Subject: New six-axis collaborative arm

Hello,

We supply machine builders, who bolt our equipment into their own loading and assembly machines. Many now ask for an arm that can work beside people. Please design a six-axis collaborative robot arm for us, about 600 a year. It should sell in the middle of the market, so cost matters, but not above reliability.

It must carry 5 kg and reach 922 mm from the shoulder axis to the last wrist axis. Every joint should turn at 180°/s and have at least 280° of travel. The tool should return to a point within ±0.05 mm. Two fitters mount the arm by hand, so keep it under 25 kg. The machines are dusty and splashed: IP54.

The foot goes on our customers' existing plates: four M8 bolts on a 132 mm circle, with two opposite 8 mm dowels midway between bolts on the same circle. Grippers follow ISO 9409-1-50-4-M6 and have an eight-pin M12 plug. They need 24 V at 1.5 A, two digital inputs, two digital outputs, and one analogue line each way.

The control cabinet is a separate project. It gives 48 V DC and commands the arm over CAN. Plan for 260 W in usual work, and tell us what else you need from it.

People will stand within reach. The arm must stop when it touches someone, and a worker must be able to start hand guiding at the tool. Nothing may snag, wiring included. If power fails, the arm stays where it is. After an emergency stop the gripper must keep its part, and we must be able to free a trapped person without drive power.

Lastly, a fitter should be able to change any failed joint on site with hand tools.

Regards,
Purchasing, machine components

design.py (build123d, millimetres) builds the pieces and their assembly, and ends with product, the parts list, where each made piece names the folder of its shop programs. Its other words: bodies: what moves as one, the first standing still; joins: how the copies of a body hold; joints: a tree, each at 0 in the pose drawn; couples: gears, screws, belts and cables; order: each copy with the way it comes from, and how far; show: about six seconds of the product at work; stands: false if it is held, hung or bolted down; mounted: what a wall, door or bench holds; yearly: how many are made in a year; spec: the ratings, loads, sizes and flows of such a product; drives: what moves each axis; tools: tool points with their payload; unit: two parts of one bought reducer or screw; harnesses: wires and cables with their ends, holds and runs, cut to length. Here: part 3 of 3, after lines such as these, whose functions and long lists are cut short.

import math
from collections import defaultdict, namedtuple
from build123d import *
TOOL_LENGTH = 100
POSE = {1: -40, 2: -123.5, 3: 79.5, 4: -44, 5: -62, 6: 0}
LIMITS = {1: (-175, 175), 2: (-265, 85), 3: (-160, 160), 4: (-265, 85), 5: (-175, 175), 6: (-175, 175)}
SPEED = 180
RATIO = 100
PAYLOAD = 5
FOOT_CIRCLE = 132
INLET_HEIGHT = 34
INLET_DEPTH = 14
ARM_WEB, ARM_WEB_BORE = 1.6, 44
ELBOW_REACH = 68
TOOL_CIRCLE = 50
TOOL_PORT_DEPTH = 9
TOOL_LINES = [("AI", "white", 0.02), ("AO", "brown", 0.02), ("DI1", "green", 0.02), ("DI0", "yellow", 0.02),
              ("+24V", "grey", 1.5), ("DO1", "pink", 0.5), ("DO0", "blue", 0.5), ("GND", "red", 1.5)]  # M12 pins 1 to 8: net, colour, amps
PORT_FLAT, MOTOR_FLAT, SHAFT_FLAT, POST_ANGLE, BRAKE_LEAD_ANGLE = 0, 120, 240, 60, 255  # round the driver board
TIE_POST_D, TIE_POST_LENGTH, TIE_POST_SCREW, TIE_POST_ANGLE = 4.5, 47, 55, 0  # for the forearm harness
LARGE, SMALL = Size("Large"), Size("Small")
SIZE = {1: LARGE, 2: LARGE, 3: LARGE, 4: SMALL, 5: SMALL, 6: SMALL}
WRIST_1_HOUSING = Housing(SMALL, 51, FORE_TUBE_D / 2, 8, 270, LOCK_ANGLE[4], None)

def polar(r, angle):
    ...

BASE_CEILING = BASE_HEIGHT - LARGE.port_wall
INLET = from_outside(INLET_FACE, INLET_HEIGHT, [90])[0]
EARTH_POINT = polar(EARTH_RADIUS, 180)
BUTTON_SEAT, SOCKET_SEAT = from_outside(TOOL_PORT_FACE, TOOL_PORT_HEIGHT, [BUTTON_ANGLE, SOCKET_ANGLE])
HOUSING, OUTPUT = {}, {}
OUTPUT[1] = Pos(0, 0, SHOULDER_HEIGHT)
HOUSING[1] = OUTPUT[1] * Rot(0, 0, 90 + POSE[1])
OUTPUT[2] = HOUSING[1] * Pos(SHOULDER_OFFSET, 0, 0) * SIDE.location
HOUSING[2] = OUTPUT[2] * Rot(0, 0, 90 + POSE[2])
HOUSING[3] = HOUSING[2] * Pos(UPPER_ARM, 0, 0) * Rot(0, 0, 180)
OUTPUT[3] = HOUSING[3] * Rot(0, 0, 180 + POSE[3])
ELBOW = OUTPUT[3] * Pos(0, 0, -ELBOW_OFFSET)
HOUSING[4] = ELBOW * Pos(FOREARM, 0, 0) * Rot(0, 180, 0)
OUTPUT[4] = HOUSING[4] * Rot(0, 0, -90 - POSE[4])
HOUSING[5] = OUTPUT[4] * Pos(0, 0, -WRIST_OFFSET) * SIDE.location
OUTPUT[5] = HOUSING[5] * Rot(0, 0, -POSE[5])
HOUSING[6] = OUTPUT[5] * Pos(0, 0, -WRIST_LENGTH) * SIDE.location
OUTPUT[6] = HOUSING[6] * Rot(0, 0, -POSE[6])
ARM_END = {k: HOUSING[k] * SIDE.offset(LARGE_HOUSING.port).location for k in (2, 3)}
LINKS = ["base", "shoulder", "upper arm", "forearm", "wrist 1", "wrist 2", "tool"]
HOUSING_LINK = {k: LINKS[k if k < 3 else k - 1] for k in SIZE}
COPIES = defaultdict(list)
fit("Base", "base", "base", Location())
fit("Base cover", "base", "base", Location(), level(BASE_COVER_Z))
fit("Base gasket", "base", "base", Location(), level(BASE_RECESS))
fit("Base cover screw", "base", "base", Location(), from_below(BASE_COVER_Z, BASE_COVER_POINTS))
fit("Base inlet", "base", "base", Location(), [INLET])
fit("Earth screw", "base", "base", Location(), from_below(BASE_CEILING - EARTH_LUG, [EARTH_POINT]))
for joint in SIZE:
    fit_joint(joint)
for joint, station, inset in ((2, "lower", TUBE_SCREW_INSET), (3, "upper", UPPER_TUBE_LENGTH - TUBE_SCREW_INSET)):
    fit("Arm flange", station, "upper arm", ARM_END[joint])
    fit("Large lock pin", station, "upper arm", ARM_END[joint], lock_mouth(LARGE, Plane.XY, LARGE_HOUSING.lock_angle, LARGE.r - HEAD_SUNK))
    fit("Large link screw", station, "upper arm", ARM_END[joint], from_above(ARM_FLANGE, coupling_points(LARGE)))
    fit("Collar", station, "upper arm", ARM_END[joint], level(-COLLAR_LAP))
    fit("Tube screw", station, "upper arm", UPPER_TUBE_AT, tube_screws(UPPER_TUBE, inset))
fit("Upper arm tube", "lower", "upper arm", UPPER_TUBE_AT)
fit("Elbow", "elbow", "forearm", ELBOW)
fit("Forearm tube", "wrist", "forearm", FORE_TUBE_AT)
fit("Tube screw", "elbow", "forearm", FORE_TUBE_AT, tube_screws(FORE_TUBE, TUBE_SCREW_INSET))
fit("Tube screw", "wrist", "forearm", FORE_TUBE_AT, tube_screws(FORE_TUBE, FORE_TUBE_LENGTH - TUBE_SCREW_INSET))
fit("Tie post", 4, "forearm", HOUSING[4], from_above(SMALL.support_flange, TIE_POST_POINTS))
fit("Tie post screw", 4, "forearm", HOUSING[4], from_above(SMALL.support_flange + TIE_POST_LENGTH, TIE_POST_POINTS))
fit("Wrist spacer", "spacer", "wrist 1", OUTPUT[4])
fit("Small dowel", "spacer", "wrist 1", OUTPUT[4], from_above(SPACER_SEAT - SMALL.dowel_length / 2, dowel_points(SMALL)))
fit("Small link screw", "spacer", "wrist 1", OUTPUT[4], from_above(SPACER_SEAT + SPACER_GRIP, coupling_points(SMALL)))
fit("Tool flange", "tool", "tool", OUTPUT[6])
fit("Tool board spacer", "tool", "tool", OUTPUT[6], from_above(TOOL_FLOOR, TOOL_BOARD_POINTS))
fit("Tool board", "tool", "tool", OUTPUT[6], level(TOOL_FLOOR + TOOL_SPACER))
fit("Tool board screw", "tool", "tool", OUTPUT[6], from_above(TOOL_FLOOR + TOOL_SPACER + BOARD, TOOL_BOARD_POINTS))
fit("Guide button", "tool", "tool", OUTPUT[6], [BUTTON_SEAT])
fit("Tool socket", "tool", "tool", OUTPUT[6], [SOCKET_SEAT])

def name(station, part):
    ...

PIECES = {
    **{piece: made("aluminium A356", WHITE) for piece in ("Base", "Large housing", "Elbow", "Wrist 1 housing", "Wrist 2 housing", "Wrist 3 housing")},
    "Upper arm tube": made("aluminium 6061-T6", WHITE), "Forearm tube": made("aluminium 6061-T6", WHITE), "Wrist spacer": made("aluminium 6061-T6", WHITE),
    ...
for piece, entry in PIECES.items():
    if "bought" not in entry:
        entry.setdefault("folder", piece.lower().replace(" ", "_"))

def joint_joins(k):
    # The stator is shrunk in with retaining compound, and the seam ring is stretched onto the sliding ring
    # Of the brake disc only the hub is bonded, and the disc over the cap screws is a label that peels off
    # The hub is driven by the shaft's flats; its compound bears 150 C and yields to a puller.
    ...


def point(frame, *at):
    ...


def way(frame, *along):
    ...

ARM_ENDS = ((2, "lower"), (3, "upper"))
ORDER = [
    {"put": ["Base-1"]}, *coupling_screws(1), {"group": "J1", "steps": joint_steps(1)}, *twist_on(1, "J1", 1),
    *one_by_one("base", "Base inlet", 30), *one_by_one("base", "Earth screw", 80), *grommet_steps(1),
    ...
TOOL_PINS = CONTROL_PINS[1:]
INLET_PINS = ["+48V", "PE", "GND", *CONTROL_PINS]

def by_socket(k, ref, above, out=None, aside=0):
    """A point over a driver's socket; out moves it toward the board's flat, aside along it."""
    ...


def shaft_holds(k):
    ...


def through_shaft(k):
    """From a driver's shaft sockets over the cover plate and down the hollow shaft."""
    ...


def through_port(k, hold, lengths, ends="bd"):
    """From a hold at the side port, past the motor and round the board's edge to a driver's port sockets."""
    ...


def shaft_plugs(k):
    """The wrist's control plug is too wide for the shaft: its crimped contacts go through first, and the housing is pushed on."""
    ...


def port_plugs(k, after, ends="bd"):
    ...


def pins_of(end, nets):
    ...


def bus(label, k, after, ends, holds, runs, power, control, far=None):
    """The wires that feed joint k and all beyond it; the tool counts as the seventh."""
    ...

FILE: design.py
def unit_leads(k):
    s, frame, board = SIZE[k], HOUSING[k], name(k, "driver board")
    gauge, amps, paths = ("AWG18", 7.8, 2) if s is LARGE else ("AWG22", 1.6, 1)
    phases = [lead for lead in (("U", "brown"), ("V", "black"), ("W", "grey")) for _ in range(paths)]

    def lead(part, angle, at, out):
        return {"on": name(k, part), "by": "lead", "at": point(frame, *at), "out": way(frame, *out), "row": way(frame, *polar(1, angle + 90), 0), "pitch": s.lead_pitch}

    def climb(ref, angle, above):
        return [point(frame, *polar(s.wire_r + 1, angle), s.board_z - 3), by_socket(k, ref, above, s.board_flat)]

    motor_way = [by_socket(k, "J3", -4, s.r - s.wall - 1)] if s is LARGE else climb("J3", MOTOR_FLAT, s.wire_top + 1)
    return [{"name": f"J{k} stator leads", "after": board,
             "ends": {"a": lead("stator", MOTOR_FLAT, (*polar(s.lead_circle / 2, MOTOR_FLAT), s.stack_back + s.winding), (0, 0, 1)),
                      "b": {"board": board, "ref": "J3", "fitted_in_place": True}, "t": {"board": board, "ref": "J7", "fitted_in_place": True}},
             "holds": {"fork": {"at": point(frame, *polar(s.lead_circle / 2, MOTOR_FLAT), s.support_back + 2), "along": way(frame, 0, 0, 1), "body": HOUSING_LINK[k]}},
             "runs": [["a", s.motor_leads[0], "fork"], ["fork", s.motor_leads[1], *motor_way, "b"], ["fork", s.motor_leads[2], *climb("J7", MOTOR_FLAT + 18, 10), "t"]],
             "wires": [*[[phase, f"a.{pin}", f"b.{pin}", f"{gauge} {colour} PTFE", amps] for pin, (phase, colour) in enumerate(phases, 1)],
                       *[[net, f"a.{len(phases) + pin}", f"t.{pin}", "AWG28 white PTFE", 0.01] for pin, net in enumerate(("T_MOTOR", "GND"), 1)]]},
            {"name": f"J{k} brake leads", "after": board,
             "ends": {"a": lead("brake", BRAKE_LEAD_ANGLE, (*polar(s.brake_d / 2, BRAKE_LEAD_ANGLE), s.brake_back - 4), (*polar(1, BRAKE_LEAD_ANGLE), 0)),
                      "b": {"board": board, "ref": "J4"}},
             "runs": [["a", s.brake_lead, *climb("J4", BRAKE_LEAD_ANGLE, s.wire_top - 1), "b"]],
             "wires": [["BRAKE_FEED", "a.1", "b.1", "AWG26 red PTFE", 0.25], ["BRAKE", "a.2", "b.2", "AWG26 black PTFE", 0.25]]}]


def tool_leads(label, copy, seat, ref, length, nets):
    lead = {"on": copy, "by": "lead", "at": point(OUTPUT[6] * seat.location, 0, 0, -TOOL_PORT_DEPTH), "out": way(OUTPUT[6] * seat.location, 0, 0, -1),
            "row": way(OUTPUT[6] * seat.location, 0, 1, 0), "pitch": 1}
    return {"name": label, "after": copy, "ends": {"a": lead, "b": {"board": "Tool board-1", "ref": ref, "fitted_in_place": True}},
            "runs": [["a", length, point(OUTPUT[6] * seat.location, 8, 0, -TOOL_PORT_DEPTH - 8), "b"]],
            "wires": [[net, f"a.{pin}", f"b.{pin}", f"AWG26 {colour} PTFE", amps] for pin, (net, colour, amps) in enumerate(nets, 1)]}


INLET_END = {"on": "Base inlet-1", "by": "solder", "at": point(INLET.location, 0, 0, -INLET_DEPTH), "out": [0, -1, 0], "row": [1, 0, 0], "pitch": 2.2}
EARTH_END = {"on": "Earth screw-1", "by": "ring M4", "at": [*EARTH_POINT, BASE_CEILING], "out": [1, 0, 0], "row": [0, 0, -1]}
TIES = {station: {"tie": name(station, "Arm flange"), "at": point(ARM_END[k], ARM_WEB_BORE / 2 - 2.8, 0, ARM_WEB / 2 - LARGE.spigot), "along": way(ARM_END[k], 0, 0.8, 0.6)}
        for k, station in ARM_ENDS}
WRIST_TIE = {"tie": "Tie post-1", "after": "@forearm", "at": point(HOUSING[4], SMALL.wire_r, -TIE_POST_D, SMALL.support_flange + TIE_POST_LENGTH - 2), "along": way(HOUSING[4], 0, 0, 1)}
# Each harness is finished and tested on the bench, the base's with the inlet soldered on, and its plugs are threaded one behind the other.
HARNESSES = [
    bus("Base harness", 1, "Base inlet-1", {**shaft_plugs(1), "b": INLET_END, "earth": EARTH_END}, {**shaft_holds(1), "fork": {"at": [0, 24, INLET_HEIGHT], "along": [0, 1, 0]}},
        [*through_shaft(1), ["flange", 58, "fork"], ["fork", 25, "b"], ["earth", 60, "fork"]], 18, 24, pins_of("b", INLET_PINS)),
    bus("Shoulder harness", 2, name(2, "cap standoff"), {**shaft_plugs(2), **port_plugs(1, "@J2")}, shaft_holds(2),
        [*through_shaft(2), *through_port(1, "flange", (90, 100))], 18, 24),
    bus("Upper arm harness", 3, name("upper", "Arm flange"), {**port_plugs(2, "@upper arm", "ac"), **port_plugs(3, "@J3")}, TIES,
        [*through_port(2, "lower", (65, 85), "ac"), {"via": ["lower", 345, *[point(ARM_END[k], 12, 10, 4) for k, _ in ARM_ENDS], "upper"], "cover": "braid"},
         *through_port(3, "upper", (65, 85))], 18, 24),
    # Its tie is closed and cut from J4's open cap, so that the harness can be drawn out of the bonded forearm.
    bus("Forearm harness", 4, name(3, "cap standoff"), {**shaft_plugs(3), **port_plugs(4, "@forearm")}, {**shaft_holds(3), "post": WRIST_TIE},
        [*through_shaft(3), {"via": ["flange", 452, point(ELBOW, 20, 0, 10), point(ELBOW, ELBOW_REACH, 0, 0), point(HOUSING[4], WRIST_1_HOUSING.port, 0, 2),
                                    point(HOUSING[4], SMALL.wire_r, -TIE_POST_D, SMALL.support_back), "post"], "cover": "braid"},
         ["post", 37, by_socket(4, "J2", SMALL.wire_top, SMALL.board_flat, 14), by_socket(4, "J2", 8, SMALL.board_flat - 3, SMALL.plug_reach + 2), "b"],
         ["post", 26, by_socket(4, "J6", SMALL.wire_top, SMALL.board_flat - 2, 6), "d"]], 20, 26),
    bus("Wrist 1 harness", 5, name(4, "cap standoff"), {**shaft_plugs(4), **port_plugs(5, "@J5")}, shaft_holds(4),
        [*through_shaft(4), *through_port(5, "flange", (90, 100))], 22, 26),
    bus("Wrist 2 harness", 6, name(5, "cap standoff"), {**shaft_plugs(5), **port_plugs(6, "@J6")}, shaft_holds(5),
        [*through_shaft(5), *through_port(6, "flange", (75, 80))], 22, 26),
    # With a loop, to plug it in while the flange is off.
    bus("Tool harness", 7, name(6, "cap standoff"), {"c": shaft_plugs(6)["c"], "b": {"board": "Tool board-1", "ref": "J1"}}, shaft_holds(6),
        [*through_shaft(6)[1:], ["flange", 75, *[point(OUTPUT[6], *polar(17, angle), -65) for angle in (130, 80, 35)], "b"]], None, 26, pins_of("b", TOOL_PINS)),
    *[harness for k in SIZE for harness in unit_leads(k)],
    tool_leads("Socket leads", "Tool socket-1", SOCKET_SEAT, "J2", 36, TOOL_LINES),
    tool_leads("Button leads", "Guide button-1", BUTTON_SEAT, "J3", 24, [("BUTTON", "white", 0.01), ("GND", "black", 0.01)])]


# ======== Product

def axis(k):
    return way(HOUSING[k], 0, 0, 1 if k <= 3 else -1)


def pose(*angles):
    return {f"J{k}": angle - POSE[k] for k, angle in zip(SIZE, angles)}


product = {
    "name": "Six-axis collaborative robot arm, 5 kg, 922 mm",
    "yearly": 600,
    "pieces": PIECES,
    "bodies": {body: [copy.name for copies in COPIES.values() for copy in copies if copy.body == body] for body in LINKS + [f"J{k} rotor" for k in SIZE]},
    "joins": [*[join for k in SIZE for join in joint_joins(k)],
              [name("spacer", "Small dowel"), "Wrist 2 housing-1", "press"],
              ["Base gasket-1", "Base cover-1", "glue"], ["Upper arm tube-1", "Arm flange-1", "glue"], ["Upper arm tube-1", "Arm flange-2", "glue"],
              # J4 is changed with the forearm, or stripped in place: the drive piece by piece from the cap's side, then the flange from the front.
              ["Forearm tube-1", "Elbow-1", "glue"], ["Forearm tube-1", "Wrist 1 housing-1", "glue"]],
    # The ranges are the controller's; it also keeps the tool off the other links.
    "joints": [*[{"name": f"J{k}", "type": "hinge", "on": LINKS[k - 1], "moves": LINKS[k], "at": point(HOUSING[k], 0, 0, 0), "axis": axis(k),
                  "range": [limit - POSE[k] for limit in LIMITS[k]]} for k in SIZE],
               *[{"name": f"J{k} rotor", "type": "hinge", "on": HOUSING_LINK[k], "moves": f"J{k} rotor", "at": point(HOUSING[k], 0, 0, 0), "axis": axis(k)} for k in SIZE]],
    # The flexspline turns against the rotor; at J1 and J2 it stands still, and the housing turns with the rotor.
    "couples": [{"follows": f"J{k} rotor", "drive": f"J{k}", "ratio": RATIO if k < 3 else -RATIO, "between": [name(k, "wave generator"), name(k, "flexspline")],
                 "unit": True} for k in SIZE],
    "drives": [{"joint": f"J{k}", "by": [name(k, "stator"), name(k, "rotor")], "rated": s.rated, "peak": s.peak, "speed": SPEED, "brake": True} for k, s in SIZE.items()],
    "tools": [{"on": "Tool flange-1", "at": point(OUTPUT[6], 0, 0, -TOOL_LENGTH), "payload_kg": PAYLOAD}],
    "harnesses": HARNESSES,
    "order": ORDER,
    "show": [{"move": pose(-70, -75, 95, -110, -90, 0), "seconds": 1.2}, {"move": pose(-70, -58, 108, -140, -90, 0), "seconds": 0.6},
             {"move": pose(-70, -80, 90, -100, -90, 0), "seconds": 0.6}, {"move": pose(110, -62, 68, -96, -90, 150), "seconds": 1.7},
             {"move": pose(110, -46, 82, -126, -90, 150), "seconds": 0.6}, {"move": pose(*POSE.values()), "seconds": 1.6}],
    "stands": False,
    "mounted": ["Base-1"],
    "spec": {"grams": 22000, "volts": 48, "watts": 260, "ip": 54, "mates": [["Base-1", f"PCD {FOOT_CIRCLE}"], ["Tool flange-1", f"PCD {TOOL_CIRCLE}"]],
             "loads": [{"on": "Tool flange-1", "newtons": 50, "way": [0, 0, -1], "at": point(OUTPUT[6], 0, 0, -TOOL_LENGTH)},
                       *[{"joint": f"J{k}", "newton_metres": s.peak} for k, s in SIZE.items()]]},
}
